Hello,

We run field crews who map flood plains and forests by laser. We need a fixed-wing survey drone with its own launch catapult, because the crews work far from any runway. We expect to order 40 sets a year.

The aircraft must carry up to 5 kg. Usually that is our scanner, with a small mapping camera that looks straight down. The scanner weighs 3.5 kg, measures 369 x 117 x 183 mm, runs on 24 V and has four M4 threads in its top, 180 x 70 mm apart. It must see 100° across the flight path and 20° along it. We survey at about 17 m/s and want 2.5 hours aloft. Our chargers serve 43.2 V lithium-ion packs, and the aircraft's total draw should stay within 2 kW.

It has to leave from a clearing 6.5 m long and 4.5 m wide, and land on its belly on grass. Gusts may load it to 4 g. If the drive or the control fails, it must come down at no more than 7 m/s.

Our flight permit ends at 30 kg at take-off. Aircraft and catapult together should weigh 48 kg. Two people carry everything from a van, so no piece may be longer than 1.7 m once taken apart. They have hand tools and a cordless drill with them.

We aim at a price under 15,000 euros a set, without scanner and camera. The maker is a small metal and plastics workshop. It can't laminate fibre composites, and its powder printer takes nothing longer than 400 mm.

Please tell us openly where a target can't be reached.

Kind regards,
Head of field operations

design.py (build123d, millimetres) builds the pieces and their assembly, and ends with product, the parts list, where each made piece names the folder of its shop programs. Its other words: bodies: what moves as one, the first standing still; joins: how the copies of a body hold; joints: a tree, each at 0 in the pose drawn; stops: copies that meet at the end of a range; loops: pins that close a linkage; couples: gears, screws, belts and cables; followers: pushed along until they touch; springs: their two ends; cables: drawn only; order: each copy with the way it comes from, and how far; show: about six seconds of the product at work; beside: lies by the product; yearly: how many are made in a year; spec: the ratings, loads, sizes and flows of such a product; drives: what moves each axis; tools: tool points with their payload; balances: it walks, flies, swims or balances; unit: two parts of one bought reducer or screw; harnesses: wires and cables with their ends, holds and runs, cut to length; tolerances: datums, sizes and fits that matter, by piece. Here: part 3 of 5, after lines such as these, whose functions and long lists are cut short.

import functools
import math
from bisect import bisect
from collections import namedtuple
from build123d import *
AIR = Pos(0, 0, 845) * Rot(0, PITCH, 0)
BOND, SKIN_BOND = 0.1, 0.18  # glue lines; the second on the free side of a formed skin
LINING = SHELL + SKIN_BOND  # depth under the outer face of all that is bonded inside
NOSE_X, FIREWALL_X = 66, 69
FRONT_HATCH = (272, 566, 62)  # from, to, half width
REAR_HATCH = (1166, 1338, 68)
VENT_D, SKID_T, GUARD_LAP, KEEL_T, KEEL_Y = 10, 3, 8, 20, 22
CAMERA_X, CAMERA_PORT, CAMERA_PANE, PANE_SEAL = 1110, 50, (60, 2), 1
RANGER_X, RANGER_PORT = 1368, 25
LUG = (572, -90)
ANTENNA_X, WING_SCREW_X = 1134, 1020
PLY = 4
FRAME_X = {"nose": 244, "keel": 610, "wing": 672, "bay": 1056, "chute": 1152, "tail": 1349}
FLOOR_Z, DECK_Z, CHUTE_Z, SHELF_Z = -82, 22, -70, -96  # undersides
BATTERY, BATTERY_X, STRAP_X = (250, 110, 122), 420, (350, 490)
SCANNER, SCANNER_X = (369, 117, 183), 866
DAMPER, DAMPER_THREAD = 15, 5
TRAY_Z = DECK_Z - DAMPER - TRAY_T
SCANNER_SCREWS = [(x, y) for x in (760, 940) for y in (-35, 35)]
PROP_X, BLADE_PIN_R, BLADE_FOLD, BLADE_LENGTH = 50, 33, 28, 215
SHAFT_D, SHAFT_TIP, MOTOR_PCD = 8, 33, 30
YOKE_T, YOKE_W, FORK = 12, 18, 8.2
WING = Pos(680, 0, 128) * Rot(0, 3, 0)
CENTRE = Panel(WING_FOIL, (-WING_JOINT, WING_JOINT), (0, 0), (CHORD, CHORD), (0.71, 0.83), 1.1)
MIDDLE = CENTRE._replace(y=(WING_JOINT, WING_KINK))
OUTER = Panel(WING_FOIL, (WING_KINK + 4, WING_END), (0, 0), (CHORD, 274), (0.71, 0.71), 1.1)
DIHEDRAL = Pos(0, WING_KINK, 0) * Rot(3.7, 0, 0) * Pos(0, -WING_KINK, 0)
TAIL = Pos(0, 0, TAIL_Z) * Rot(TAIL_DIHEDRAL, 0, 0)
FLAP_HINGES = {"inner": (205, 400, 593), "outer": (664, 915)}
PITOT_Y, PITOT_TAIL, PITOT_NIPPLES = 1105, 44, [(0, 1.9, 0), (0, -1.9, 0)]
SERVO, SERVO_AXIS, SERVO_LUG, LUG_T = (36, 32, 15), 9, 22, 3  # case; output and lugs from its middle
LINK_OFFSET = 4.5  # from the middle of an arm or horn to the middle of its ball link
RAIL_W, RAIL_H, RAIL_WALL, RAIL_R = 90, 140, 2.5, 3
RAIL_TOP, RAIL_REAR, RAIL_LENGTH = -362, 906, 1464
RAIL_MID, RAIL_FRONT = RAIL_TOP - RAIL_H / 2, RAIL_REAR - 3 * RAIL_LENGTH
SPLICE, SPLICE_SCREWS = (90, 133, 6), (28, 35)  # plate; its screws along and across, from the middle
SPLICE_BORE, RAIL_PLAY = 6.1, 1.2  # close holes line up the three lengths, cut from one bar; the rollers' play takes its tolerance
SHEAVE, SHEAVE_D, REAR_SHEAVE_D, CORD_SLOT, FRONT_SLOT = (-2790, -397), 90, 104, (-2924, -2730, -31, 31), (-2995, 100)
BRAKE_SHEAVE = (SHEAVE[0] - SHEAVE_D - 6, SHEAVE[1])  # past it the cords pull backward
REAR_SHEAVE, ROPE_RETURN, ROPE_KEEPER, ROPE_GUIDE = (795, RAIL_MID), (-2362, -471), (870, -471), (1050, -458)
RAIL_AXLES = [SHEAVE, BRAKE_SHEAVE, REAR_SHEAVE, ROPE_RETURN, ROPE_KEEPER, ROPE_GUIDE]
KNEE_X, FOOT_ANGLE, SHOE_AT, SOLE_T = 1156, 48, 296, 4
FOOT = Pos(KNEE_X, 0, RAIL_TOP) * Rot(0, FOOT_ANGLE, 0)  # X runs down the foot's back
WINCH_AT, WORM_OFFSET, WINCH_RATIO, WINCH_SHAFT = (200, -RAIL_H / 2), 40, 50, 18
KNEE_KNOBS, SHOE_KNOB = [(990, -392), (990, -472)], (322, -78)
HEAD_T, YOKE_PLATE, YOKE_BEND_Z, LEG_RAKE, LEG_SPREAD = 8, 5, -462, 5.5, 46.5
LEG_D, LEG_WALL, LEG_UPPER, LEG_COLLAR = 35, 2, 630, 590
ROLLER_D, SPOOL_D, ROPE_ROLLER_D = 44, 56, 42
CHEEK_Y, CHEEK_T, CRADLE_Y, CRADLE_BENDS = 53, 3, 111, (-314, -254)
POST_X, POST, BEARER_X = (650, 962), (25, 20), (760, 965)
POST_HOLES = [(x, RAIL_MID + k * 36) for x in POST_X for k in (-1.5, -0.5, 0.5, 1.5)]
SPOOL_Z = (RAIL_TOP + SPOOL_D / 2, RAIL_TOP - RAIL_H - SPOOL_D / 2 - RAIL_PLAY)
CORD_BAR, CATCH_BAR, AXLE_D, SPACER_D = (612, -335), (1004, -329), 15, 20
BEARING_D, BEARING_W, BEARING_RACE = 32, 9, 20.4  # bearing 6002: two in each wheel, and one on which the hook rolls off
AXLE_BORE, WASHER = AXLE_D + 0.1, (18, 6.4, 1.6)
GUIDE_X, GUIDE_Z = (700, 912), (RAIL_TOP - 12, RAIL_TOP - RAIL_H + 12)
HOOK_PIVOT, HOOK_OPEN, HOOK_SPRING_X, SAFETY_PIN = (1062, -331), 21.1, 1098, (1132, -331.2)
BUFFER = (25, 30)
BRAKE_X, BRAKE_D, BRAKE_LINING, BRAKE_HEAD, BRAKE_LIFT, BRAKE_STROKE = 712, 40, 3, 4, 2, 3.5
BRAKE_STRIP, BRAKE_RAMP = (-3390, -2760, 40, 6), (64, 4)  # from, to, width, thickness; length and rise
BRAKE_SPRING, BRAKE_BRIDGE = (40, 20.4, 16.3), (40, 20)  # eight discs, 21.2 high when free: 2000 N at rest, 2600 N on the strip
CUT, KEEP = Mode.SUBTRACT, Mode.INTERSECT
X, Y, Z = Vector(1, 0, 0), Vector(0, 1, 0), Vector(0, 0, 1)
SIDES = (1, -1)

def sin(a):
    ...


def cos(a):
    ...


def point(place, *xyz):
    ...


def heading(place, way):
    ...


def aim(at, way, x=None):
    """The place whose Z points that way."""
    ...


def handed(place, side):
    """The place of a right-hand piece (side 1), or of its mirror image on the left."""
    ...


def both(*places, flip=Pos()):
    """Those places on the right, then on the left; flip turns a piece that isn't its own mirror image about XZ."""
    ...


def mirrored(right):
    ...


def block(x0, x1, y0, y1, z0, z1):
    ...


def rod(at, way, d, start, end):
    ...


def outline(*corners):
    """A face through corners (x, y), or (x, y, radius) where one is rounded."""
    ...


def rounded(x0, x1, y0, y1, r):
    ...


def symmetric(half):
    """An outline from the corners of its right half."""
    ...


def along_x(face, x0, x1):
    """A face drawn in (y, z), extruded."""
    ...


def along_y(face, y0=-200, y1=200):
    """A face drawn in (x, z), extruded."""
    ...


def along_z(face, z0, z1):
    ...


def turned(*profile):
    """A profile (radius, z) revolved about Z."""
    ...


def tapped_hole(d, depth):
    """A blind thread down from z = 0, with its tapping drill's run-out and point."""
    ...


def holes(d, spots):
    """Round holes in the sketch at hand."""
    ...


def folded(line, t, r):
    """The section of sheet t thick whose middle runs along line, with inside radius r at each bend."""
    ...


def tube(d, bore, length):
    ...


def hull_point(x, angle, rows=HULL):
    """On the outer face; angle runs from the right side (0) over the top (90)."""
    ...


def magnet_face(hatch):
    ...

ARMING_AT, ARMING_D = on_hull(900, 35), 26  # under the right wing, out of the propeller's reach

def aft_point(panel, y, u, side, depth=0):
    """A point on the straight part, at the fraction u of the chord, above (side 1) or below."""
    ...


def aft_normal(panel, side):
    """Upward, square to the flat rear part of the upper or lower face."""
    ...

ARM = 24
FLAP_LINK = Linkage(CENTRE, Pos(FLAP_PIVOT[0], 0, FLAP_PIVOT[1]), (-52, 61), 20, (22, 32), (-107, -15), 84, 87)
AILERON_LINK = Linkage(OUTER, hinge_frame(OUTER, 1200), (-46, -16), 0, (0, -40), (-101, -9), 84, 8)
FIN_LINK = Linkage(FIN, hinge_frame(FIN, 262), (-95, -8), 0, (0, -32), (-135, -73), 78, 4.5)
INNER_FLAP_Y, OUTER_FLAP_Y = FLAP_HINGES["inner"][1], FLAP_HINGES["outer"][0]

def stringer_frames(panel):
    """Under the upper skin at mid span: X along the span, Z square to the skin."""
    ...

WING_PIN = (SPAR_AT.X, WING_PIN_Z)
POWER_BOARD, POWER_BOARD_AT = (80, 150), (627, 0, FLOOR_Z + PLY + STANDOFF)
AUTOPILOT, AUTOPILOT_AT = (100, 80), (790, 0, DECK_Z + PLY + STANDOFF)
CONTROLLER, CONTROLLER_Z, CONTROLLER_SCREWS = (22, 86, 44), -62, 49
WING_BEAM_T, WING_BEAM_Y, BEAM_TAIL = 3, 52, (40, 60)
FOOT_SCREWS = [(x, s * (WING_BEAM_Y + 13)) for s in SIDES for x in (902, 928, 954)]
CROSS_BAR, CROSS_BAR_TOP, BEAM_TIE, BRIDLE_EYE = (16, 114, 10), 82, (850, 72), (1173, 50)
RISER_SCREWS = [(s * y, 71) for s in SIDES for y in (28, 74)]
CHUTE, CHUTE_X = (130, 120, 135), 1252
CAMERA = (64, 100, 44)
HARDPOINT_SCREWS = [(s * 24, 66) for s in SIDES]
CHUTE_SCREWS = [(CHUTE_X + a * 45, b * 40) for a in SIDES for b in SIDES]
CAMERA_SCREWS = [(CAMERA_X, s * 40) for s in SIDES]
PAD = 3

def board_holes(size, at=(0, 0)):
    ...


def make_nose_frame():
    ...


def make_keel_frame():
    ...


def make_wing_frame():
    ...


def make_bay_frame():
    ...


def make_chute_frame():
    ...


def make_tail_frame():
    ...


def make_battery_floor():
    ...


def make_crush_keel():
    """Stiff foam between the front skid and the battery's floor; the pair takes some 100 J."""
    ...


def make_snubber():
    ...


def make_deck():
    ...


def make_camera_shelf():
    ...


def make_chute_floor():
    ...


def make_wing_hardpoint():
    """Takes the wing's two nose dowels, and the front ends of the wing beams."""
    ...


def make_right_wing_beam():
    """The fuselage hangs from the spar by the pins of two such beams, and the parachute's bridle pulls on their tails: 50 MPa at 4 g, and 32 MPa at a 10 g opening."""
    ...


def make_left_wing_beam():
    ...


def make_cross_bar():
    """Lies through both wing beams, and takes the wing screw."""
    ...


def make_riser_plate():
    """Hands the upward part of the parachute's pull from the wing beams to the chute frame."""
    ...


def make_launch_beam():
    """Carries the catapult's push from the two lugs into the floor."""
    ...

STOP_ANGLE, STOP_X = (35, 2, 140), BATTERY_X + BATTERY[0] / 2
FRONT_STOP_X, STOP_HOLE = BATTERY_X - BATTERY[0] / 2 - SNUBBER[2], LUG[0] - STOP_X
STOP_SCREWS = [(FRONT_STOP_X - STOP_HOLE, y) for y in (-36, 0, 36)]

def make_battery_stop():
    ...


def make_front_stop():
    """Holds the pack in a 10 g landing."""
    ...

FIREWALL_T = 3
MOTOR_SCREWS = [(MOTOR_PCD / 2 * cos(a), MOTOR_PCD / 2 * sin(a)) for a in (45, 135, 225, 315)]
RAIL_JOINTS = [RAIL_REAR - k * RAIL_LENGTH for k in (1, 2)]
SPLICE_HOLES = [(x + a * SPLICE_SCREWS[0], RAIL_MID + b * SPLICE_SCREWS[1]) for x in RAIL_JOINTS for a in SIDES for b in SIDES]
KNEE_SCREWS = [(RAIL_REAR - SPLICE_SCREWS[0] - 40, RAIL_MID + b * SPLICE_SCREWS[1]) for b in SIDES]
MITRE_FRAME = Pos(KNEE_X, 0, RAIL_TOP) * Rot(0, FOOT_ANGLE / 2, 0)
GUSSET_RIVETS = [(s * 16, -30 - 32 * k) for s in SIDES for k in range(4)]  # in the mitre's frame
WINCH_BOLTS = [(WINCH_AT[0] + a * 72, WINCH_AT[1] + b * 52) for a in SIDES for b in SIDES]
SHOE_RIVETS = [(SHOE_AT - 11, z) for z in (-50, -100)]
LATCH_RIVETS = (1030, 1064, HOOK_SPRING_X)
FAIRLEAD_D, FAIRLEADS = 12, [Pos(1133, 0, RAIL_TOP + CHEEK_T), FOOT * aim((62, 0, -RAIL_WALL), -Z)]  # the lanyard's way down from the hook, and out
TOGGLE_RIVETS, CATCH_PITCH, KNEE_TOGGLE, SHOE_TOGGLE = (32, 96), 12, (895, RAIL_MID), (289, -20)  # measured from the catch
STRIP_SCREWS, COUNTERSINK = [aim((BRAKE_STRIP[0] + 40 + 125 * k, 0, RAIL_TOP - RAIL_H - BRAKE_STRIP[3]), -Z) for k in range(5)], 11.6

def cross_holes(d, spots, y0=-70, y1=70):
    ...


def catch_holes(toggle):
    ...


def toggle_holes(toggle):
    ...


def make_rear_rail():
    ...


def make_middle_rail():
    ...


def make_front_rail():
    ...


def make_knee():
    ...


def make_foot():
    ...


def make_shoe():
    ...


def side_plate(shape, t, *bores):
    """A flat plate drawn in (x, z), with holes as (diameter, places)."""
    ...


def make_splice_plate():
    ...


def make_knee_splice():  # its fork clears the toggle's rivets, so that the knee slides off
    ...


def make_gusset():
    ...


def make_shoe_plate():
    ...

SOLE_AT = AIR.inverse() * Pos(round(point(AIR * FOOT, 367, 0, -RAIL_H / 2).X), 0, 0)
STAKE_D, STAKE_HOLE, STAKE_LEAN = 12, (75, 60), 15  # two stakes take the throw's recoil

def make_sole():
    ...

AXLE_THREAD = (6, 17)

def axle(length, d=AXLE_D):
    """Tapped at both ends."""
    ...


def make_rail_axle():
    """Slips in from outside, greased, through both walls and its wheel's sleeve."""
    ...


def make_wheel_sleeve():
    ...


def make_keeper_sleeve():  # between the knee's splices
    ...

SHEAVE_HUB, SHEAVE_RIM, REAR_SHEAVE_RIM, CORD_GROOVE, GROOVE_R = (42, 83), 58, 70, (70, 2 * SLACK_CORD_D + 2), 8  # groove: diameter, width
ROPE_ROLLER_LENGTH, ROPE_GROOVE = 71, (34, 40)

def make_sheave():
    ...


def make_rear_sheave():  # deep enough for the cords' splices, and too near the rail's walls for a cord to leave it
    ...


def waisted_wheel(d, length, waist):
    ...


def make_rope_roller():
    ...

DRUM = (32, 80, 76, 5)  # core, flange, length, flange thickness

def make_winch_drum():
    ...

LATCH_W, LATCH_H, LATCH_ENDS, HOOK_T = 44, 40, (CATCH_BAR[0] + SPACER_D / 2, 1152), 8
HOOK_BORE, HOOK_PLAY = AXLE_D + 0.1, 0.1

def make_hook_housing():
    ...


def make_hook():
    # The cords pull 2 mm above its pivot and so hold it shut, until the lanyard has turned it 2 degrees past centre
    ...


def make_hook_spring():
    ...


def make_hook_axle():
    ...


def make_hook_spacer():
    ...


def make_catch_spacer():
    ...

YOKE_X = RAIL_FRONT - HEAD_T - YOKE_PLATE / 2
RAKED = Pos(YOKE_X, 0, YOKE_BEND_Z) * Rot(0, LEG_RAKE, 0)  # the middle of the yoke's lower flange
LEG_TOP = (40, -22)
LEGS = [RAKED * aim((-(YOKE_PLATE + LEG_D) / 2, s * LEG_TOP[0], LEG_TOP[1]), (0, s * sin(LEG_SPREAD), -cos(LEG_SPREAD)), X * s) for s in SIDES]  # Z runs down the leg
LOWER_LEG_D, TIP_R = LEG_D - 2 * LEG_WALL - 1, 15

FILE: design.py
LEG_LENGTH = ((AIR * LEGS[0]).position.Z - TIP_R) / -heading(AIR * LEGS[0], Z).Z  # to the middle of the round tip
LOWER_LEG = 680
LEG_BOLTS = (32, 100)
PEG_D, PEG_HOLE, PEG_ABOVE_TIP = 8, 10, 40  # the throw would lift the head with 70 N; a slanted peg through each leg holds it down


def make_upper_leg():
    with BuildPart() as leg:
        add(tube(LEG_D, LEG_D - 2 * LEG_WALL, LEG_UPPER))
        add([rod((0, 0, z), X, 8.5, -30, 30) for z in LEG_BOLTS], mode=CUT)
        add(rod((0, 0, LEG_COLLAR), Y, 9, -30, 30), mode=CUT)
    return leg.part


LEG_PLUG = (LEG_D - 2 * LEG_WALL - 0.4, LEG_BOLTS[1] + 18)


def make_leg_plug():  # keeps the screws from crushing the tube
    with BuildPart() as plug:
        add(rod((0, 0, 0), Z, LEG_PLUG[0], 0, LEG_PLUG[1]))
        add([rod((0, 0, z), X, 8.5, -30, 30) for z in LEG_BOLTS], mode=CUT)
    return plug.part


def make_lower_leg():
    """Its top is at z = 0; the plunger's holes set the rail's slope."""
    first = LEG_COLLAR - (LEG_LENGTH - LOWER_LEG)
    with BuildPart() as leg:
        add(tube(LOWER_LEG_D, LOWER_LEG_D - 2 * LEG_WALL, LOWER_LEG))
        add([rod((0, 0, first + 60 * k), Y, 5.2, -30, 0) for k in range(5)], mode=CUT)
        add(rod((0, 0, LOWER_LEG - PEG_ABOVE_TIP), Y, PEG_HOLE, -30, 30), mode=CUT)
    return leg.part


def make_leg_collar():
    with BuildPart() as collar:
        Cylinder(25, 30)
        Hole(LEG_D / 2 + BOND)
        add(rod((0, 0, 0), Y, 8, -30, 30), mode=CUT)
    return collar.part


YOKE_BOLTS = [(0, -386), (0, -428)]
BUFFERS = [(s * (CHEEK_Y + CHEEK_T + POST[1] / 2), RAIL_MID) for s in SIDES]
YOKE_LINE = [(YOKE_X, RAIL_TOP), (YOKE_X, YOKE_BEND_Z), (YOKE_X - 130 * sin(LEG_RAKE), YOKE_BEND_Z - 130 * cos(LEG_RAKE))]


def make_head_plate():
    edge, ear = RAIL_W / 2 + 4, BUFFERS[0][0] + 15
    half = [(edge, RAIL_TOP + 4, 4), (edge, RAIL_MID + 45, 10), (ear, RAIL_MID + 12, 10), (ear, RAIL_MID - 12, 10), (edge, RAIL_MID - 45, 10), (edge, RAIL_TOP - RAIL_H - 4, 4)]
    with BuildPart() as plate:
        with BuildSketch(Plane.YZ.offset(RAIL_FRONT - HEAD_T)):
            add(symmetric(half))
            holes(8, YOKE_BOLTS)
            holes(6, BUFFERS)
        extrude(amount=HEAD_T)
    return plate.part


def make_leg_yoke():
    on_leg = lambda along, across: (LEG_TOP[0] + along * sin(LEG_SPREAD) + across * cos(LEG_SPREAD), LEG_TOP[1] - along * cos(LEG_SPREAD) + across * sin(LEG_SPREAD))
    with BuildPart() as yoke:
        add(along_y(folded(YOKE_LINE, YOKE_PLATE, 7), -LEG_TOP[0], LEG_TOP[0]))
        add(RAKED * block(-20, 20, -60, 60, -200, -8), mode=CUT)
        add(RAKED * along_x(symmetric([(LEG_TOP[0], -6), (*on_leg(0, 18), 8), (*on_leg(LEG_BOLTS[1] + 18, 18), 14), (*on_leg(LEG_BOLTS[1] + 18, -18), 14), (*on_leg(60, -18), 20)]), -YOKE_PLATE / 2, YOKE_PLATE / 2))
        add([rod((YOKE_X, y, z), X, 9, -9, 9) for y, z in YOKE_BOLTS], mode=CUT)
        add([leg * rod((0, 0, z), X, 9, -30, 30) for leg in LEGS for z in LEG_BOLTS], mode=CUT)
    return yoke.part


# ======== Launcher: carriage
CRADLE_LINE = ((CHEEK_Y + CHEEK_T / 2, -560), (CHEEK_Y + CHEEK_T / 2, CRADLE_BENDS[0]), (CRADLE_Y + CHEEK_T / 2, CRADLE_BENDS[1]), (CRADLE_Y + CHEEK_T / 2, -60))
CRADLE_HOLES = [(603 + 36 * k, -131 - 30 * k) for k in range(4)]
CARRIAGE_X = sum(POST_X) / 2
ANGLE, ANGLE_RIVETS = (30, 3, 284), [(CARRIAGE_X + 60 * k, RAIL_MID + s * 82) for k in (-1, 0, 1) for s in SIDES]
GUIDE_Y, GUIDE_T, GUIDE_BORE = (RAIL_W + ROLLER_D + RAIL_PLAY) / 2, 12, 8.15
AXLES = [(x, z) for x in POST_X for z in SPOOL_Z]
BEARER_W, BEARER_T, BEARER_R, PAD_T, BEARER_RIVET_Z = 60, 4, 6, 6, -232
BEARER_TOP = hull_point(BEARER_X[0], 270).Z - PAD_T
BEARER_LINE = [(s * (CRADLE_Y - BEARER_T / 2), z) for s in (-1, 1) for z in (BEARER_TOP - BEARER_T / 2, BEARER_RIVET_Z - 12)[::s]]
BEARER_RIVETS = [(x + s * 15, BEARER_RIVET_Z) for x in BEARER_X for s in SIDES]
BRAKE_AT = Pos(BRAKE_X, 0, RAIL_TOP - RAIL_H - BRAKE_STRIP[3] + BRAKE_LIFT - BRAKE_LINING) * Rot(180, 0, 0)  # the shoe's face; Z runs down its stem
BRAKE_SEAT = BRAKE_HEAD + BRAKE_SPRING[2]
BRAKE_STEM, SPRING_GUIDE = BRAKE_SEAT + BRAKE_BRIDGE[1], 20

BRIDGE_SCREWS, BRIDGE_THREAD = [(BRAKE_X + s * 12, BRAKE_AT.position.Z - BRAKE_SEAT - 6) for s in SIDES], (5, 15)


@functools.cache
def make_right_cradle():
    """Cheek, shoulder and cradle plate in one. The notch that drives the aircraft's lug opens forward."""
    (lx, lz), low, top, neck = LUG, SPOOL_Z[1] - 12, SPOOL_Z[0] + 12, CRADLE_BENDS[1] + 5
    front, rear = POST_X[0] - POST[0] / 2 + 1, POST_X[1] + POST[0] / 2
    slope = Vector(0, CRADLE_Y - CHEEK_Y, CRADLE_BENDS[1] - CRADLE_BENDS[0])
    with BuildPart() as cradle:
        add(along_x(folded(CRADLE_LINE, CHEEK_T, 4), 480, 1080))
        with BuildSketch(Plane.XZ):
            add(outline((500, -112, 6), (535, lz - 6, 8), (lx + 6, lz - 6, 5), (lx + 6, lz + 6.6, 5), (lx - 6, lz + 6.6, 2), (lx - 6, lz + 19, 4), (596, lz + 19, 15), (672, -119, 30),
                        (978, -119, 25), (1046, -182, 12), (985, neck), (985, top + 4), (1018, top + 4, 8), (1018, -348, 8), (rear, -356), (rear, low, 5), (front, low, 5),
                        (front, -354), (598, -348, 8), (598, top, 8), (676, top), (676, neck), (645, -214, 30)))
            add(outline((712, -156, 14), (950, -146, 22), (972, -190, 20), (908, neck), (908, neck - 13), (808, neck - 13), (808, neck)), mode=CUT)
            holes(30, CRADLE_HOLES)
            add(outline((672, -392, 8), (840, -392, 8), (730, -472, 8), (672, -472, 8)), mode=CUT)
            add(outline((752, -474, 5), (858, -474, 6), (858, -398, 6)), mode=CUT)
            add(rounded(884, 940, -456, -402, 6), mode=CUT)
            with Locations([(x, z) for x in GUIDE_X for z in GUIDE_Z]):
                RectangleRounded(ROLLER_D, GUIDE_T + 3, 1.5, mode=CUT)
            holes(6.6, [*AXLES, CORD_BAR, CATCH_BAR])
            holes(5.5, POST_HOLES + BRIDGE_SCREWS)
            holes(5.1, ANGLE_RIVETS + BEARER_RIVETS)
        extrude(amount=150, both=True, mode=KEEP)
        with BuildSketch(Plane((0, *CRADLE_LINE[2]), X, X.cross(slope))):
            add(outline((808, -4), (908, -4), (908, -16), (860, -66, 22), (808, -16)))
            add(outline((986, -6), (955, -62, 8), (986, -78)))
        extrude(amount=CHEEK_T, both=True, mode=CUT)
    return cradle.part


def make_left_cradle():
    return mirrored(make_right_cradle())


def make_post():
    shape = outline(*[(a * POST[0] / 2, z) for a, z in ((-1, SPOOL_Z[1] - 12), (1, SPOOL_Z[1] - 12), (1, SPOOL_Z[0] + 12), (-1, SPOOL_Z[0] + 12))])
    return side_plate(shape, POST[1], (6.6, [(0, z) for z in SPOOL_Z]), (5.5, [(0, z) for _, z in POST_HOLES[:4]]))


def angle_section(leg, t):
    return outline((0, 0), (leg, 0), (leg, t), (t, t), (t, leg), (0, leg))


ANGLE_HEEL = (0, CHEEK_Y + CHEEK_T, GUIDE_Z[0] + GUIDE_T / 2 - RAIL_MID)


def make_roller_angle():
    leg, t, length = ANGLE
    with BuildPart() as angle:
        add(along_x(angle_section(leg, t), -length / 2, length / 2))
        add([rod((x - CARRIAGE_X, GUIDE_Y - ANGLE_HEEL[1], 0), Z, 6.1, -1, 5) for x in GUIDE_X], mode=CUT)
        add(cross_holes(5.1, [(x - CARRIAGE_X, z - RAIL_MID - ANGLE_HEEL[2]) for x, z in ANGLE_RIVETS[::2]]), mode=CUT)
    return angle.part


def make_guide_roller():
    return tube(ROLLER_D, GUIDE_BORE, GUIDE_T - 0.3)


def make_carriage_axle():
    return axle(2 * CHEEK_Y)


SPOOL_LENGTH, SPOOL_WAIST = 2 * CHEEK_Y - 1, (20, 62)


def make_spool():
    """Runs on the rail's two edges; cords, sheaves and brake strip pass its waist."""
    return waisted_wheel(SPOOL_D, SPOOL_LENGTH, SPOOL_WAIST)


def make_brake_strip():
    (x0, x1, width, t), (length, rise), top = BRAKE_STRIP, BRAKE_RAMP, RAIL_TOP - RAIL_H
    with BuildPart() as strip:
        add(along_y(outline((x0, top), (x0, top - t), (x1 - length, top - t), (x1, top - t + rise), (x1, top)), -width / 2, width / 2))
        with Locations(STRIP_SCREWS):
            CounterSinkHole(5.5 / 2, COUNTERSINK / 2, counter_sink_angle=90)
    return strip.part


def make_brake_shoe():  # its stem guides the disc springs and slides in the bridge
    shoulder, r = BRAKE_SEAT - BRAKE_STROKE, AXLE_D / 2
    with BuildPart() as shoe:
        add(turned((0, 0), (BRAKE_D / 2, 0), (BRAKE_D / 2, BRAKE_HEAD), (SPRING_GUIDE / 2, BRAKE_HEAD), (SPRING_GUIDE / 2, shoulder), (r, shoulder),
                   (r, BRAKE_STEM - 0.5), (r - 0.5, BRAKE_STEM), (0, BRAKE_STEM)))
        add(Pos(0, 0, BRAKE_STEM) * tapped_hole(*AXLE_THREAD), mode=CUT)
    return shoe.part


def make_brake_bridge():
    with BuildPart() as bridge:
        add(BRAKE_AT * block(-BRAKE_BRIDGE[0] / 2, BRAKE_BRIDGE[0] / 2, -CHEEK_Y, CHEEK_Y, BRAKE_SEAT, BRAKE_STEM))
        with Locations(Pos(point(BRAKE_AT, 0, 0, BRAKE_SEAT))):
            CounterSinkHole(AXLE_BORE / 2, AXLE_BORE / 2 + 0.5, counter_sink_angle=90)
        add([screw * tapped_hole(*BRIDGE_THREAD) for screw in on_sides(BRIDGE_SCREWS, CHEEK_Y)], mode=CUT)
    return bridge.part


def make_bearer():
    with BuildPart() as bearer:
        add(along_x(folded(BEARER_LINE, BEARER_T, BEARER_R), -BEARER_W / 2, BEARER_W / 2))
        add(cross_holes(5.1, [(x - BEARER_X[0], z) for x, z in BEARER_RIVETS[:2]], -150, 150), mode=CUT)
    return bearer.part


def make_belly_pad():
    with BuildPart() as pad:
        with BuildSketch():
            RectangleRounded(BEARER_W - 4, 190, 5)
        extrude(amount=PAD_T)
    return pad.part


# ======== Bought units
MOTOR_FACE = FIREWALL_X + FIREWALL_T


def make_motor_stator():
    """Z points aft from the mounting face."""
    with BuildPart() as stator:
        add(turned((4.05, 0), (22, 0), (25, 4), (25, 12), (10, 12), (10, 16), (20.5, 16), (20.5, 50), (4.05, 50)))
        add([rod((x, y, 0), Z, 4, 0, 9) for x, y in MOTOR_SCREWS], mode=CUT)
    return stator.part


def make_motor_rotor():
    """The shaft has a shoulder for the yoke, a flat under it, and a thread ahead of it."""
    r, tip, shoulder = SHAFT_D / 2, SHAFT_TIP - MOTOR_FACE, PROP_X + YOKE_T / 2 - MOTOR_FACE
    with BuildPart() as rotor:
        add(turned((0, tip), (r - 0.5, tip), (r - 0.01, tip + 0.5), (r - 0.01, shoulder), (r + 2, shoulder), (r + 2, -4), (r - 0.01, -4), (r - 0.01, 53),
                   (21, 53), (21, 13), (25, 13), (25, 56), (18, 61), (0, 61)))
        add(block(r - 0.5, 5, -5, 5, shoulder - YOKE_T + 2, shoulder - 2), mode=CUT)
        with PolarLocations(14, 6):
            Hole(3.5)
    return rotor.part


BLADE = ((16, 8, 11, 0), (34, 24, 6, 26), (60, 38, 5, 27), (100, 40, 4, 20), (150, 32, 3, 15), (195, 20, 2, 12), (BLADE_LENGTH, 8, 1.2, 11))  # from the pin, chord, thickness, pitch


def make_blade():
    """Along X from its pin, which lies along Z."""
    with BuildPart() as blade:
        for x, chord, thickness, pitch in BLADE:
            with BuildSketch(Plane.YZ.offset(x)):
                ring = [Vector(thickness / 2 * cos(a), chord / 2 * sin(a)).rotate(Axis.Z, pitch) for a in range(0, 360, 30)]
                add(Face(Wire([Edge.make_spline(ring, periodic=True, parameters=list(range(13)))])))
        loft()
        add(along_z(outline((-6.5, -6.5, 6.4), (20, -6.5, 3), (20, 6.5, 3), (-6.5, 6.5, 6.4)), -4.05, 4.05))
        Hole(2.05)
    return blade.part


def cased(length, width, height, r=4):
    """A plain case that stands on z = 0."""
    with BuildPart() as case:
        with BuildSketch():
            RectangleRounded(length, width, r)
        extrude(amount=height)
    return case.part


def make_motor_controller():
    depth, width, height = CONTROLLER
    with BuildPart() as controller:
        add(block(-depth, 0, -width / 2, width / 2, -height / 2, height / 2))
        add(along_x(rounded(-CONTROLLER_SCREWS - 5, CONTROLLER_SCREWS + 5, -6, 6, 4), -2, 0))
        add([block(-depth, 5 - depth, 8 * k - 2, 8 * k + 2, -30, 30) for k in range(-4, 5)], mode=CUT)
        add([rod((0, s * CONTROLLER_SCREWS, 0), X, 3.4, -3, 1) for s in SIDES], mode=CUT)
    return controller.part


def make_pane_seal():
    return tube(CAMERA_PANE[0], CAMERA_PORT, PANE_SEAL)


def make_arming_socket():
    """Flush with the skin, behind which its two ears are bonded."""
    with BuildPart() as socket:
        add(rod((0, 0, 0), Z, ARMING_D, -16, 0))
        add(along_z(rounded(-24, 24, -5, 5, 3), -4.5, -LINING))
        add(block(-10.5, 10.5, -5, 5, -13, 1), mode=CUT)
    return socket.part


def make_arming_plug():
    with BuildPart() as plug:
        add(block(-10.5, 10.5, -5.02, 5.02, -13, 7))
        add(along_y(rounded(-10, 10, 1, 21, 6), -2.5, 2.5))
        add(rod((0, 0, 13), Y, 9, -6, 6), mode=CUT)
    return plug.part


def make_battery():
    with BuildPart() as pack:
        add(cased(*BATTERY))
        add(Pos(0, 0, BATTERY[2]) * along_y(folded([(-52, -2), (-40, 21), (40, 21), (52, -2)], 2, 10), -12.5, 12.5))  # the loop by which it is lifted
    return pack.part


WEBBING, SLING_EYE = 1.5, PLY + PAD + BATTERY[2]


def make_battery_sling():
    """It stays in the aircraft, under the floor; its two eyes stand at the pack's top edges."""
    half = BATTERY[1] / 2 + WEBBING / 2
    with BuildPart() as sling:
        add(along_x(folded([(-half, SLING_EYE + 7), (-half, -WEBBING / 2), (half, -WEBBING / 2), (half, SLING_EYE + 7)], WEBBING, 0.1), -13.5, 13.5))
        add(block(-10.2, 10.2, -70, 70, SLING_EYE - 1, SLING_EYE + WEBBING), mode=CUT)
    return sling.part


def make_battery_strap():
    """Sewn into one eye of the sling, drawn through the other, and closed on itself on top of the pack."""
    half = BATTERY[1] / 2 + WEBBING
    with BuildPart() as strap:
        add(along_x(rounded(-half - WEBBING, half + WEBBING, SLING_EYE, SLING_EYE + 7 + WEBBING, WEBBING), -10, 10))
        add(block(-20, 20, -half, half, SLING_EYE + WEBBING, SLING_EYE + 7), mode=CUT)
    return strap.part


def make_scanner():
    length, width, height = SCANNER
    front, head = SCANNER_X - length / 2, TRAY_Z - height + width / 2
    with BuildPart() as scanner:
        add(along_y(outline((front, TRAY_Z - 8), (745, TRAY_Z - 8), (750, TRAY_Z), (955, TRAY_Z), (960, TRAY_Z - 8), (1000, TRAY_Z - 8), (1004, TRAY_Z - 50), (front + length, TRAY_Z - 50, 6),
                            (front + length, TRAY_Z - height + 14, 15), (790, TRAY_Z - height + 14), (790, head), (front, head)), -width / 2, width / 2))
        add(rod((front, 0, head), X, width - 1, 0, 110))  # the mirror head
        add([rod((x, y, TRAY_Z), Z, 4, -10, 0) for x, y in SCANNER_SCREWS], mode=CUT)
    return scanner.part


def make_damper():
    with BuildPart() as damper:
        add(rod((0, 0, 0), Z, DAMPER, 0, DAMPER))
        add([rod((0, 0, z), Z, 4, -DAMPER_THREAD, DAMPER_THREAD) for z in (0, DAMPER)], mode=CUT)
    return damper.part


def make_camera():
    with BuildPart() as camera:
        add(cased(*CAMERA))
        add(turned((0, 0), (25, 0), (25, -94), (21, -94), (19, -90), (0, -90)))
        add([rod((0, y, 0), Z, 4, 0, 8) for _, y in CAMERA_SCREWS], mode=CUT)
    return camera.part


def make_parachute():
    with BuildPart() as canister:
        add(cased(*CHUTE, 20))
        add([rod((x - CHUTE_X, y, 0), Z, 4, 0, 8) for x, y in CHUTE_SCREWS], mode=CUT)
    return canister.part


def make_rangefinder():
    with BuildPart() as ranger:
        add(cased(2 * (RANGER_X - FRAME_X["tail"] - PLY), 30, 30, 2))
        add(rod((0, 0, 0), Z, RANGER_PORT - 2, -14, 0))
    return ranger.part


def make_antenna():
    with BuildPart() as antenna:
        add(turned((0, -12), (5, -12), (5, 0), (16, 0), (14, 72, 12), (0, 72)))
    return antenna.part


def make_antenna_socket():
    """The antenna's stud makes its contact here; the lead stays on the jack below."""
    with BuildPart() as socket:
        add(hexagon_post(16, 10, 5))
        add(turned((0, 7.5), (5, 7.5), (5, 4), (6.5, 4), (6.5, 10), (0, 10)))
    return socket.part


def make_pitot_probe():
    """Total pressure at its tip and static at its side, each led to a nipple."""
    with BuildPart() as probe:
        add(turned((0, 8 - PITOT_TAIL), (3, 8 - PITOT_TAIL), (3, 0.5), (6, 0.5), (5.5, 72), (1, 80), (1, 70), (0, 70)))
        add([rod(p, Z, 2, -PITOT_TAIL, 0) for p in PITOT_NIPPLES])
        add([rod(p, Z, 1.2, -PITOT_TAIL, top) for p, top in zip(PITOT_NIPPLES, (71, 48))], mode=CUT)
        add([rod((0, 0, 0), Z, 4.8, 69, 71), rod((0, 0, 47), Y, 0.8, -7, 7)], mode=CUT)
    return probe.part


def make_lamp():
    with BuildPart() as lamp:
        add(turned((0, 0), (2.9, 0), (2.9, 1), (2.5, 1), (2.5, 8.6, 2.4), (0, 8.6)))
    return lamp.part


def make_servo_case():
    """The output lies along Y through the origin."""
    length, height, t = SERVO
    with BuildPart() as case:
        add(along_y(rounded(-SERVO_AXIS - length / 2, length / 2 - SERVO_AXIS, -t / 2, t / 2, 1.5), -4 - height, -4))
        with BuildSketch(Plane((-SERVO_AXIS, -4 - height / 2, 0))):
            SlotCenterToCenter(2 * SERVO_LUG, 8)
            holes(2.4, [(s * SERVO_LUG, 0) for s in SIDES])
        extrude(amount=LUG_T / 2, both=True)
        add(rod((0, 0, 0), Y, 6.05, -14, 0), mode=CUT)
    return case.part


def make_servo_output():
    """The 6 mm, 25-tooth spline with its arm."""
    with BuildPart() as output:
        add(along_y(outline((-5.5, 5, 5), (5.5, 5, 5), (3.5, -ARM - 3.5, 3.4), (-3.5, -ARM - 3.5, 3.4)), -1.5, 1.5))
        add(rod((0, 0, 0), Y, 6, -14, 0))
        add(rod((0, 0, -ARM), Y, 3, -2, 2), mode=CUT)
    return output.part


def make_ball_link():
    with BuildPart() as link:
        add(rod((0, 0, 0), Y, 8, -3, 3))
        add(rod((0, 0, 0), X, 5, 2, 18))
        add([rod((0, 0, 0), Y, 3.05, -4, 4), rod((0, 0, 0), X, 3, 7, 18)], mode=CUT)
    return link.part


def make_winch_housing():
    """The output lies along Y; the flange is on the foot's left wall."""
    wall = -RAIL_W / 2
    with BuildPart() as housing:
        add(along_y(rounded(-80, 80, -62, 62, 8), wall - 8, wall))
        add(along_y(rounded(-46, 46, -46, 46, 16), wall - 80, wall - 8))
        add(along_y(rounded(-56, 56, -56, 56, 6), wall - 92, wall - 80))
        add(along_y(rounded(-50, 50, -50, 50, 4), wall - 93, wall - 86), mode=CUT)
        add(rod(WORM_AT, Z, 48, -60, 60))
        add([rod((a * 32, 0, b * 32), Y, 10, wall - 92, wall - 85) for a in SIDES for b in SIDES])
        add([rod((0, 0, 0), Y, WINCH_SHAFT + 0.05, wall - 75, 0), rod(WORM_AT, Z, 14.05, -40, 61), rod((0, WORM_AT[1], 0), Y, 67, -10.1, 10.1)], mode=CUT)
        add(cross_holes(6.6, [(x - WINCH_AT[0], z - WINCH_AT[1]) for x, z in WINCH_BOLTS], wall - 9, 0), mode=CUT)
    return housing.part


WORM_AT = (-WORM_OFFSET, -RAIL_W / 2 - 44, 0)


def make_winch_cap():
    with BuildPart() as cap:
        add(turned((0, 0), (37, 0), (37, 14, 4), (0, 14)))
    return cap.part


def make_winch_output():
    with BuildPart() as shaft:
        add(rod((0, 0, 0), Y, WINCH_SHAFT, -RAIL_W / 2 - 74, RAIL_W / 2 + 3))
        add(rod((0, WORM_AT[1], 0), Y, 65, -10, 10))
        add(rod((0, 0, 0), Z, 6, -10, 10), mode=CUT)
    return shaft.part


def make_winch_worm():
    """Its hexagon takes a cordless drill."""
    with BuildPart() as worm:
        add(turned((0, -40), (7, -40), (7, 60.1), (22, 60.1), (22, 72, 3), (0, 72)))
        with BuildSketch(Plane.XY.offset(72)):
            RegularPolygon(6.5, 6, major_radius=False)
        extrude(amount=16)
    return worm.part


def flanged_bush(bore, length):
    """z = 0 is under the flange."""
    r = bore / 2
    with BuildPart() as bush:
        add(turned((r + 0.03, 1 - length), (r + 1, 1 - length), (r + 1, 0), (r + 4, 0), (r + 4, 1), (r + 0.03, 1)))
    return bush.part


def make_ground_stake():
    # The 290 mm that are in the ground are left off
    with BuildPart() as stake:
        with BuildLine(Plane.XZ) as path:
            FilletPolyline((0, -10), (0, 110), (60, 110), radius=18)
        with BuildSketch(Plane.XY.offset(-10)):
            Circle(STAKE_D / 2)
        sweep(path=path.wire())
        split(bisect_by=Plane(Rot(0, STAKE_LEAN, 0) * Pos(0, 0, -SOLE_T / 2)))
    return stake.part


def make_leg_peg():
    # The 220 mm that are in the ground are left off
    head = (LOWER_LEG_D + PEG_D) / 2 + 6
    with BuildPart() as peg:
        with BuildLine(Plane.XZ) as path:
            FilletPolyline((0, -120), (0, head), (30, head), radius=10)
        with BuildSketch(Plane.XY.offset(-120)):
            Circle(PEG_D / 2)
        sweep(path=path.wire())
        split(bisect_by=Plane((AIR * PEGS[0]).inverse()))
    return peg.part


TOGGLE_HOOK = 9


def make_toggle_latch():
    first, last = TOGGLE_RIVETS
    with BuildPart() as latch:
        add(along_z(rounded(TOGGLE_HOOK - 3, first + 14, -10, 10, 4), 2.5, 5))
        add(along_z(rounded(TOGGLE_HOOK, first + 20, -7, 7, 1), 2, 6), mode=CUT)
        add(along_z(rounded(first - 6, last + 6, -7, 7, 5), 0, 1.5))
        add(along_z(rounded(first + 8, last - 8, -10, 10, 3), 1.5, 6.5))
        add(along_z(rounded(first + 16, last - 24, -6, 6, 3), 1.5, 7), mode=CUT)
        add([rod((x, y, 0), Z, 4.2, -1, 3) for x, y in toggle_holes((0, 0))], mode=CUT)
    return latch.part


def make_toggle_catch():
    x = TOGGLE_HOOK
    with BuildPart() as catch:
        add(along_z(rounded(-6, x + 6, -11, 11, 4), 0, 1.5))
        add(along_y(outline((x, 1), (x, 5.1), (x - 2, 5.1), (x - 2, 6.5), (x + 3, 6.5, 2), (x + 5, 1)), -5, 5))
        add([rod((x, y, 0), Z, 4.2, -1, 3) for x, y in catch_holes((0, 0))], mode=CUT)
    return catch.part


def make_leg_tip():
    spigot = LOWER_LEG_D / 2 - LEG_WALL + 0.25
    with BuildPart() as tip:
        add(turned((0, -25), (spigot - 1, -25), (spigot, -22), (spigot, 0), (TIP_R, 0), (TIP_R, TIP_R, TIP_R - 0.1), (0, TIP_R)))
    return tip.part


def make_index_plunger():
    with BuildPart() as plunger:
        add(turned((0, -14), (2.5, -14), (2.5, -7), (4, -7), (4, 0), (6, 0), (6, 14), (11, 18, 2), (11, 26, 3), (0, 26)))
    return plunger.part


def make_safety_pin():
    with BuildPart() as pin:
        add(turned((0, -60), (3, -60), (4, -59), (4, 0), (6, 0), (6, 10), (0, 10)))
        add(Solid.make_torus(14, 1.5, Plane((0, 0, 20), z_dir=X)))
    return pin.part


def make_buffer():
    with BuildPart() as buffer:
        add(turned((0, -7), (3, -7), (3, 0), (BUFFER[0] / 2, 0), (BUFFER[0] / 2, BUFFER[1], 2), (0, BUFFER[1])))
    return buffer.part


def star_knob(across, d, length):
    with BuildPart() as knob:
        with BuildSketch(Plane.XY.offset(0.3 * across)):
            Circle(across / 2)
            with PolarLocations(0.58 * across, 7):
                Circle(0.15 * across, mode=CUT)
        extrude(amount=0.32 * across)
        add(turned((0, -length), (d / 2, -length), (d / 2, 0), (0.23 * across, 0), (0.23 * across, 0.3 * across), (0, 0.3 * across)))
    return knob.part


# ======== Standard parts
def screw(d, length, head, key=0):
    """The head's profile runs from the shank outward and back to the axis."""
    with BuildPart() as piece:
        add(turned((0, -length), (0.4 * d, -length), (d / 2, 0.1 * d - length), *head))
        if key:
            with BuildSketch(Plane.XY.offset(head[-1][1])):
                RegularPolygon(key / 2, 6, major_radius=False)
            extrude(amount=-0.4 * d, mode=CUT)
    return piece.part


def socket_screw(d, length):
    r, key = {3: (2.75, 2.5), 4: (3.5, 3), 5: (4.25, 4), 6: (5, 5), 8: (6.5, 6)}[d]
    return screw(d, length, [(d / 2, 0), (r, 0), (r, 0.9 * d), (r - 0.1 * d, d), (0, d)], key)


def button_screw(d, length):
    r, key = {3: (2.85, 2), 4: (3.8, 2.5), 6: (5.25, 4)}[d]
    return screw(d, length, [(d / 2, 0), (r, 0), (r, 0.12 * d), (0.8 * r, 0.38 * d), (0.48 * r, 0.55 * d), (0, 0.55 * d)], key)


def countersunk_screw(d, length):
    return screw(d, length, [(d / 2, -0.62 * d), (1.12 * d, 0), (0, 0)], 0.6 * d)


def thumb_screw(d, length):
    return screw(d, length, [(d / 2, 0), (2 * d, 0), (2 * d, 0.85 * d, 0.5), (0, 0.85 * d)])


def tapping_screw(d, length):
    return screw(d, length, [(d / 2, 0), (0.95 * d, 0), (0.95 * d, 0.8 * d, 0.3 * d), (0, 0.8 * d)])


def shoulder_screw():
    """ISO 7379, 8 x 12; z = 0 is the shoulder's end."""
    return screw(6, 11, [(3, 0), (4, 0), (4, GUIDE_T), (6.5, GUIDE_T), (6.5, GUIDE_T + 5.5), (0, GUIDE_T + 5.5)], 4)


def lock_nut(d):
    flats, hexagon, height = {3: (5.5, 2.4, 4), 4: (7, 3.2, 5), 5: (8, 4.7, 6.2), 6: (10, 5.2, 7), 8: (13, 6.8, 9.2)}[d]
    with BuildPart() as nut:
        with BuildSketch():
            RegularPolygon(flats / 2, 6, major_radius=False)
        extrude(amount=hexagon)
        add(rod((0, 0, 0), Z, 0.92 * flats, 0, height))
        Hole(d / 2)
    return nut.part


def hexagon_post(flats, d, length):
    with BuildPart() as post:
        with BuildSketch():
            RegularPolygon(flats / 2, 6, major_radius=False)
            Circle(d / 2, mode=CUT)
        extrude(amount=length)
    return post.part


def rivet(d, grip):
    head = [(d / 2, 0), (0.87 * d, 0), (0.68 * d, 0.36 * d), (0.3 * d, 0.57 * d), (0, 0.6 * d)]
    with BuildPart() as piece:
        add(turned(*[(r, -grip - z) for r, z in head[::-1]], *head))
    return piece.part


def insert(d, length):
    with BuildPart() as piece:
        add(turned((d / 2, 0), (d / 2 + 0.5, 0), (d / 2 + 0.5, -length), (d / 2, -length)))
    return piece.part


def make_inner_ring():
    return tube(BEARING_RACE, AXLE_D, BEARING_W)


def make_outer_ring():
    with BuildPart() as ring:
        add(tube(BEARING_D, BEARING_RACE + 0.8, BEARING_W))
        chamfer(ring.edges().filter_by(GeomType.CIRCLE).group_by(SortBy.RADIUS)[-1], 0.3)
    return ring.part


def disc(d, t):
    with BuildPart() as piece:
        with BuildSketch():
            Circle(d / 2)
        extrude(amount=t)
    return piece.part


def pin(d, start, end):
    with BuildPart() as piece:
        add(rod((0, 0, 0), Z, d, start, end))
        chamfer(piece.edges().filter_by(GeomType.CIRCLE), 0.1 * d)
    return piece.part


# ======== Places
HERE, OVER = Pos(), Rot(180, 0, 0)
OUTER_WING = WING * DIHEDRAL
LEFT_WING, LEFT_TAIL = handed(OUTER_WING, -1), handed(TAIL, -1)
FLAP_STATIONS = [WING * Pos(0, s * y, 0) for ys in FLAP_HINGES.values() for s in SIDES for y in ys]
FLAP_HANDS = [hand * s for hand, ys in zip(SIDES, FLAP_HINGES.values()) for s in SIDES for _ in ys]
FLAP_PINS = [at * FLAP_LINK.frame * aim((0, 0, 0), Y * hand) for at, hand in zip(FLAP_STATIONS, FLAP_HANDS)]
FLAP_SERVOS = [WING * Pos(0, s * y, 0) for y in (INNER_FLAP_Y, OUTER_FLAP_Y) for s in SIDES]
STRINGER_PLACES = {"Centre": [WING * at for at in stringer_frames(CENTRE)], "Middle": both(*(WING * at for at in stringer_frames(MIDDLE))),
                   "Outer": both(*(OUTER_WING * at for at in stringer_frames(OUTER)))}
AIRSPEED_AT = OUTER_WING * aim(aft_point(OUTER, 1141, 0.49, -1, OUTER.skin + SKIN_BOND), aft_normal(OUTER, -1),
                               heading(AILERON_LINK.frame, Y).cross(aft_normal(OUTER, -1)))  # under the right aileron servo's cover
AIRSPEED_SENSOR, RECEIVER, RANGER_Z = (24, 18, 14), (50, 50, 16), -135
RECEIVER_AT = Pos(FRAME_X["tail"] + PLY + RECEIVER[0] / 2, 0, 24)
BLADE_PINS = [Rot(a, 0, 0) * Pos(PROP_X, BLADE_PIN_R, 0) for a in (0, 180)]
BOARD_POSTS = [Pos(x, y, at[2]) for size, at in ((POWER_BOARD, POWER_BOARD_AT), (AUTOPILOT, AUTOPILOT_AT)) for x, y in board_holes(size, at)]
MAGNETS = [magnet_face(hatch) * turn for turn in (OVER, HERE) for hatch in (FRONT_HATCH, REAR_HATCH)]
WINCH = FOOT * Pos(WINCH_AT[0], 0, WINCH_AT[1])
STAKES = [SOLE_AT * Pos(STAKE_HOLE[0], s * STAKE_HOLE[1], SOLE_T / 2) * Rot(0, -STAKE_LEAN, 0) for s in SIDES]
CATCH_AT = aim((CATCH_BAR[0], -BEARING_W / 2, CATCH_BAR[1]), Y)
UP = heading(AIR.inverse(), Z)
PEGS = [aim(point(leg, 0, 0, LEG_LENGTH - PEG_ABOVE_TIP), heading(leg, -Y), heading(leg, Y).cross(UP).cross(heading(leg, Y))) for leg in LEGS]
WHEEL_LENGTHS = [SHEAVE_HUB[1]] * 3 + [ROPE_ROLLER_LENGTH] * 3 + [SPOOL_LENGTH] * 4
WHEEL_BEARINGS = [aim((x, s * length / 2, z), -Y * s) for (x, z), length in zip(RAIL_AXLES + AXLES, WHEEL_LENGTHS) for s in SIDES]
ROLLER_ANGLES = [Pos(CARRIAGE_X, 0, RAIL_MID) * Rot(*turn) * Pos(ANGLE_HEEL) for turn in ((0, 0, 0), (0, 180, 0), (0, 0, 180), (180, 0, 0))]
GUIDES = [angle * Pos(x - CARRIAGE_X, GUIDE_Y - ANGLE_HEEL[1], 0) for angle in ROLLER_ANGLES for x in GUIDE_X]
RAIL_IN, POST_OUT = RAIL_W / 2 - RAIL_WALL, CHEEK_Y + CHEEK_T + POST[1]
LEG_SCREWS = [leg * aim((-s * LEG_D / 2, 0, z), -X * s) for leg, s in zip(LEGS, SIDES) for z in LEG_BOLTS]

# The eight control surfaces. hand: 1 where the servo lies on the -Y side of its arm, and the pushrod on the other.
Control = namedtuple("Control", "name link at hand")
CONTROLS = [Control(f"{name} flap", FLAP_LINK, at * FLAP_LINK.frame, hand)
            for name, at, hand in zip(("right inner", "left inner", "right outer", "left outer"), FLAP_SERVOS, (1, -1, -1, 1))]
CONTROLS += [Control(f"{word} {name}", link, handed(panel * link.frame, s), s)
             for name, link, panel in (("aileron", AILERON_LINK, OUTER_WING), ("ruddervator", FIN_LINK, TAIL)) for word, s in (("right", 1), ("left", -1))]
ROD_LENGTH = {"Flap": 60, "Aileron": 25, "Fin": 75}


def servo_at(c):
    return c.at * Pos(c.link.output[0], 0, c.link.output[1])


def arm_pin(c):
    return servo_at(c) * Rot(0, c.link.arm_angle, 0) * Pos(0, c.hand * LINK_OFFSET, -ARM)


def horn_pin(c):
    return c.at * Pos(c.link.horn[0], c.hand * LINK_OFFSET, c.link.horn[1])


def ball_links(c):
    a, b = arm_pin(c).position, horn_pin(c).position
    return [aim(p, (q - p).cross(heading(c.at, Y)), q - p) for p, q in ((a, b), (b, a))]


def pushrods(kind, controls):
    length = ROD_LENGTH[kind]
    ends = [(arm_pin(c).position, horn_pin(c).position) for c in controls]
    return placed(pin(3, -length, 0), *(aim((a + b) / 2, b - a) * Pos(0, 0, length / 2) for a, b in ends))


def on_sides(spots, y):
    """Facing outward from the planes at y and -y."""
    return [aim((x, s * y, z), Y * s, X) for s in SIDES for x, z in spots]


def level(spots, z, way=Z):
    return [aim((x, y, z), way) for x, y in spots]


def upright(spots, x, way):
    return [aim((x, y, z), way) for y, z in spots]


def placed(piece, *places):
    return [AIR * place * piece for place in places or [HERE]]
if __name__ == "__main__":
    assembly = Compound(children=[
        *placed(make_rear_rail()),  # Rear rail
        *placed(make_middle_rail()),  # Middle rail
        *placed(make_front_rail()),  # Front rail
        *placed(make_splice_plate(), *both(*(Pos(x, RAIL_IN - SPLICE[2] / 2, RAIL_MID) for x in RAIL_JOINTS))),  # Splice plate
        *placed(button_screw(6, 10), *on_sides(SPLICE_HOLES + KNEE_SCREWS, RAIL_W / 2)),  # Splice screw
        *placed(make_knee_splice(), *both(Pos(0, RAIL_IN - SPLICE[2] / 2, 0))),  # Knee splice
        *placed(make_knee()),  # Knee
        *placed(make_gusset(), *both(MITRE_FRAME * Pos(0, RAIL_IN - CHEEK_T / 2, 0))),  # Gusset
        *placed(rivet(4, RAIL_WALL + CHEEK_T), *(MITRE_FRAME * at for at in on_sides(GUSSET_RIVETS, RAIL_W / 2))),  # Gusset rivet
        *placed(make_foot(), FOOT),  # Foot

        *placed(make_shoe_plate(), *both(FOOT * Pos(0, RAIL_IN - SPLICE[2] / 2, 0))),  # Shoe plate
        *placed(rivet(4, RAIL_WALL + SPLICE[2]), *(FOOT * at for at in on_sides(SHOE_RIVETS, RAIL_W / 2))),  # Shoe rivet
        *placed(make_shoe(), FOOT),  # Shoe
        *placed(make_sole(), SOLE_AT),  # Sole
        *placed(make_ground_stake(), *STAKES),  # Ground stake
        *placed(star_knob(25, 6, 10), *on_sides(KNEE_KNOBS, RAIL_W / 2), *(FOOT * at for at in on_sides([SHOE_KNOB], RAIL_W / 2))),  # Joint knob
        *placed(make_toggle_latch(), *on_sides([KNEE_TOGGLE], RAIL_W / 2), *(FOOT * at for at in on_sides([SHOE_TOGGLE], RAIL_W / 2))),  # Toggle latch
        *placed(make_toggle_catch(), *on_sides([KNEE_TOGGLE], RAIL_W / 2), *(FOOT * at for at in on_sides([SHOE_TOGGLE], RAIL_W / 2))),  # Toggle catch
        *placed(button_screw(4, 10), *on_sides(catch_holes(KNEE_TOGGLE), RAIL_W / 2 + 1.5)),  # Toggle screw
        *placed(rivet(4, 4), *on_sides(toggle_holes(KNEE_TOGGLE), RAIL_W / 2 + 1.5),
                *(FOOT * at for at in on_sides(catch_holes(SHOE_TOGGLE) + toggle_holes(SHOE_TOGGLE), RAIL_W / 2 + 1.5))),  # Toggle rivet
        *placed(make_rail_axle(), *(aim((x, 0, z), Y) for x, z in RAIL_AXLES)),  # Rail axle
        *placed(tube(*WASHER), *on_sides(RAIL_AXLES, RAIL_W / 2)),  # Rail axle washer
        *placed(button_screw(6, 16), *on_sides(RAIL_AXLES, RAIL_W / 2 + WASHER[2])),  # Rail axle screw
        *placed(make_sheave(), *(aim((x, 0, z), Y) for x, z in (SHEAVE, BRAKE_SHEAVE))),  # Sheave
        *placed(make_rear_sheave(), on_sides([REAR_SHEAVE], 0)[0]),  # Rear sheave
        *placed(make_rope_roller(), *(aim((x, 0, z), Y) for x, z in (ROPE_RETURN, ROPE_KEEPER, ROPE_GUIDE))),  # Rope roller
        *placed(make_wheel_sleeve(), *(aim((x, 0, z), Y) for x, z in RAIL_AXLES if (x, z) != ROPE_KEEPER)),  # Wheel sleeve
        *placed(make_keeper_sleeve(), on_sides([ROPE_KEEPER], 0)[0]),  # Keeper sleeve
        *placed(make_inner_ring(), *WHEEL_BEARINGS),  # Wheel inner ring
        *placed(make_outer_ring(), *WHEEL_BEARINGS),  # Wheel outer ring
        *placed(make_brake_strip()),  # Brake strip
        *placed(countersunk_screw(5, 16), *(at * Pos(0, 0, 1.12 * 5 - COUNTERSINK / 2) for at in STRIP_SCREWS)),  # Strip screw
        *placed(lock_nut(5), *(at * OVER * Pos(0, 0, BRAKE_STRIP[3] + RAIL_WALL) for at in STRIP_SCREWS)),  # Strip nut
        *placed(make_winch_housing(), WINCH),  # Winch housing
        *placed(make_winch_cap(), WINCH * aim((0, -RAIL_W / 2 - 86, 0), -Y)),  # Winch cap
        *placed(make_winch_output(), WINCH),  # Winch output
        *placed(make_winch_worm(), WINCH * Pos(WORM_AT)),  # Winch worm
        *placed(socket_screw(6, 20), *(FOOT * at for at in on_sides(WINCH_BOLTS, RAIL_W / 2 + 8)[4:])),  # Winch screw
        *placed(lock_nut(6), *(FOOT * at for at in on_sides(WINCH_BOLTS, -RAIL_IN)[:4])),  # Winch nut
        *placed(make_winch_drum(), WINCH * aim((0, 0, 0), Y, Z)),  # Winch drum
        *placed(pin(6, 0, DRUM[0]), WINCH * Pos(0, 0, -DRUM[0] / 2)),  # Drum pin
        *placed(flanged_bush(WINCH_SHAFT, 9), WINCH * aim((0, RAIL_IN, 0), -Y)),  # Winch bush
        *placed(flanged_bush(FAIRLEAD_D - 2, 7), *FAIRLEADS),  # Fairlead
        *placed(make_hook_housing()),  # Hook housing
        *placed(rivet(5, RAIL_WALL + CHEEK_T), *(Pos(x, 0, RAIL_TOP + CHEEK_T) for x in LATCH_RIVETS)),  # Housing rivet
        *placed(make_hook_spring(), Pos(HOOK_SPRING_X, 0, RAIL_TOP + CHEEK_T)),  # Hook spring
        *placed(make_hook()),  # Hook
        *placed(make_hook_axle(), on_sides([HOOK_PIVOT], 0)[0]),  # Hook axle
        *placed(make_hook_spacer(), *on_sides([HOOK_PIVOT], HOOK_T / 2 + HOOK_PLAY)),  # Hook spacer
        *placed(button_screw(6, 16), *on_sides([HOOK_PIVOT], LATCH_W / 2 + CHEEK_T)),  # Hook screw
        *placed(make_safety_pin(), on_sides([SAFETY_PIN], LATCH_W / 2 + CHEEK_T)[1]),  # Safety pin
        *placed(make_head_plate()),  # Head plate
        *placed(make_buffer(), *upright(BUFFERS, RAIL_FRONT, X)),  # Buffer
        *placed(make_leg_yoke()),  # Leg yoke
        *placed(socket_screw(8, 16), *upright(YOKE_BOLTS, YOKE_X - YOKE_PLATE / 2, -X)),  # Yoke screw
        *placed(make_upper_leg(), *LEGS),  # Upper leg
        *placed(make_leg_plug(), *LEGS),  # Leg plug
        *placed(socket_screw(8, 50), *LEG_SCREWS),  # Leg screw
        *placed(lock_nut(8), *(at * OVER * Pos(0, 0, LEG_D + YOKE_PLATE) for at in LEG_SCREWS)),  # Leg nut
        *placed(make_leg_collar(), *(leg * Pos(0, 0, LEG_COLLAR) for leg in LEGS)),  # Leg collar
        *placed(make_lower_leg(), *(leg * Pos(0, 0, LEG_LENGTH - LOWER_LEG) for leg in LEGS)),  # Lower leg
        *placed(make_leg_tip(), *(leg * Pos(0, 0, LEG_LENGTH) for leg in LEGS)),  # Leg tip
        *placed(make_index_plunger(), *(leg * aim((0, -25, LEG_COLLAR), -Y) for leg in LEGS)),  # Index plunger
        *placed(star_knob(40, 8, 15), *(leg * aim((0, LOWER_LEG_D / 2 + 15, LEG_COLLAR), Y) for leg in LEGS)),  # Leg knob
        *placed(make_leg_peg(), *PEGS),  # Leg peg

        *placed(make_right_cradle()),  # Right cradle
        *placed(make_left_cradle()),  # Left cradle
        *placed(make_post(), *both(*(Pos(x, POST_OUT - POST[1] / 2, 0) for x in POST_X))),  # Post
        *placed(socket_screw(5, 30), *(at * OVER for at in on_sides(POST_HOLES, CHEEK_Y))),  # Post screw
        *placed(lock_nut(5), *on_sides(POST_HOLES, POST_OUT)),  # Post nut
        *placed(make_roller_angle(), *ROLLER_ANGLES),  # Roller angle
        *placed(rivet(5, CHEEK_T + ANGLE[1]), *on_sides(ANGLE_RIVETS, ANGLE_HEEL[1] + ANGLE[1])),  # Angle rivet
        *placed(make_guide_roller(), *(at * OVER * Pos(0, 0, 0.15) for at in GUIDES)),  # Guide roller
        *placed(shoulder_screw(), *(at * OVER for at in GUIDES)),  # Roller screw
        *placed(lock_nut(6), *(at * Pos(0, 0, ANGLE[1]) for at in GUIDES)),  # Roller nut
        *placed(make_carriage_axle(), *(aim((x, 0, z), Y) for x, z in (*AXLES, CORD_BAR, CATCH_BAR))),  # Carriage axle
        *placed(make_spool(), *(aim((x, 0, z), Y) for x, z in AXLES)),  # Spool
        *placed(make_inner_ring(), CATCH_AT),  # Catch inner ring
        *placed(make_outer_ring(), CATCH_AT),  # Catch outer ring
        *placed(make_catch_spacer(), *on_sides([CATCH_BAR], BEARING_W / 2)),  # Catch spacer
        *placed(socket_screw(6, 35), *on_sides(AXLES, POST_OUT)),  # Axle screw
        *placed(socket_screw(6, 16), *on_sides((CORD_BAR, CATCH_BAR), CHEEK_Y + CHEEK_T)),  # Bar screw
        *placed(make_bearer(), *(Pos(x, 0, 0) for x in BEARER_X)),  # Bearer
        *placed(rivet(5, CHEEK_T + BEARER_T), *on_sides(BEARER_RIVETS, CRADLE_Y + CHEEK_T)),  # Bearer rivet
        *placed(make_belly_pad(), *(Pos(x, 0, BEARER_TOP) for x in BEARER_X)),  # Belly pad
        *placed(make_brake_bridge()),  # Brake bridge
        *placed(socket_screw(5, 16), *on_sides(BRIDGE_SCREWS, CHEEK_Y + CHEEK_T)),  # Bridge screw
        *placed(make_brake_shoe(), BRAKE_AT),  # Brake shoe
        *placed(disc(BRAKE_D, BRAKE_LINING), BRAKE_AT * OVER),  # Brake lining
        *placed(tube(*BRAKE_SPRING), BRAKE_AT * Pos(0, 0, BRAKE_HEAD)),  # Brake spring
        *placed(tube(*WASHER), BRAKE_AT * Pos(0, 0, BRAKE_STEM)),  # Brake washer
        *placed(button_screw(6, 16), BRAKE_AT * Pos(0, 0, BRAKE_STEM + WASHER[2])),  # Brake screw

        *placed(make_battery_floor()),  # Battery floor
        *placed(make_deck()),  # Deck
        *placed(make_camera_shelf()),  # Camera shelf
        *placed(make_chute_floor()),  # Chute floor
        *placed(make_nose_frame()),  # Nose frame
        *placed(make_keel_frame()),  # Keel frame
        *placed(make_wing_frame()),  # Wing frame
        *placed(make_bay_frame()),  # Bay frame
        *placed(make_chute_frame()),  # Chute frame
        *placed(make_tail_frame()),  # Tail frame
        *placed(make_wing_hardpoint()),  # Wing hardpoint
        *placed(socket_screw(4, 16), *upright(HARDPOINT_SCREWS, FRAME_X["wing"] + PLY + 3, X)),  # Hardpoint screw
        *placed(lock_nut(4), *upright(HARDPOINT_SCREWS, FRAME_X["wing"], -X)),  # Hardpoint nut
        *placed(make_right_wing_beam()),  # Right wing beam
        *placed(make_left_wing_beam()),  # Left wing beam
        *placed(socket_screw(4, 16), *level(FOOT_SCREWS, DECK_Z + PLY + WING_BEAM_T)),  # Foot screw
        *placed(lock_nut(4), *level(FOOT_SCREWS, DECK_Z, -Z)),  # Foot nut
        *placed(shoulder_screw(), *(at * OVER for at in on_sides([WING_PIN], WING_BEAM_Y - WING_BEAM_T / 2))),  # Wing pin
        *placed(lock_nut(6), *on_sides([WING_PIN], WING_BEAM_Y + WING_BEAM_T / 2)),  # Wing pin nut
        *placed(make_cross_bar(), Pos(WING_SCREW_X, 0, CROSS_BAR_TOP - CROSS_BAR[2] / 2)),  # Cross bar
        *placed(make_riser_plate()),  # Riser plate
        *placed(socket_screw(4, 16), *upright(RISER_SCREWS, FRAME_X["chute"] + PLY + WING_BEAM_T, X)),  # Riser screw
        *placed(lock_nut(4), *upright(RISER_SCREWS, FRAME_X["chute"], -X)),  # Riser nut
        *placed(make_snubber(), aim((FRAME_X["wing"] + PLY, 0, -80), X, Y), aim((FRAME_X["bay"], 0, -93), -X, Y), aim((FRONT_STOP_X, 0, -58), X, Y)),  # Snubber
        *placed(make_crush_keel(), *both(Pos(0, KEEL_Y, 0))),  # Crush keel
        *placed(make_front_stop(), Pos(FRONT_STOP_X, 0, FLOOR_Z + PLY) * Rot(0, 0, 180)),  # Front stop
        *placed(socket_screw(4, 16), *level(STOP_SCREWS, FLOOR_Z + PLY + STOP_ANGLE[1])),  # Stop screw
        *placed(lock_nut(4), *level(STOP_SCREWS, FLOOR_Z, -Z)),  # Stop nut
        *placed(make_launch_beam(), Pos(LUG[0], 0, LUG[1])),  # Launch beam
        *placed(make_battery_stop(), Pos(STOP_X, 0, FLOOR_Z + PLY)),  # Battery stop
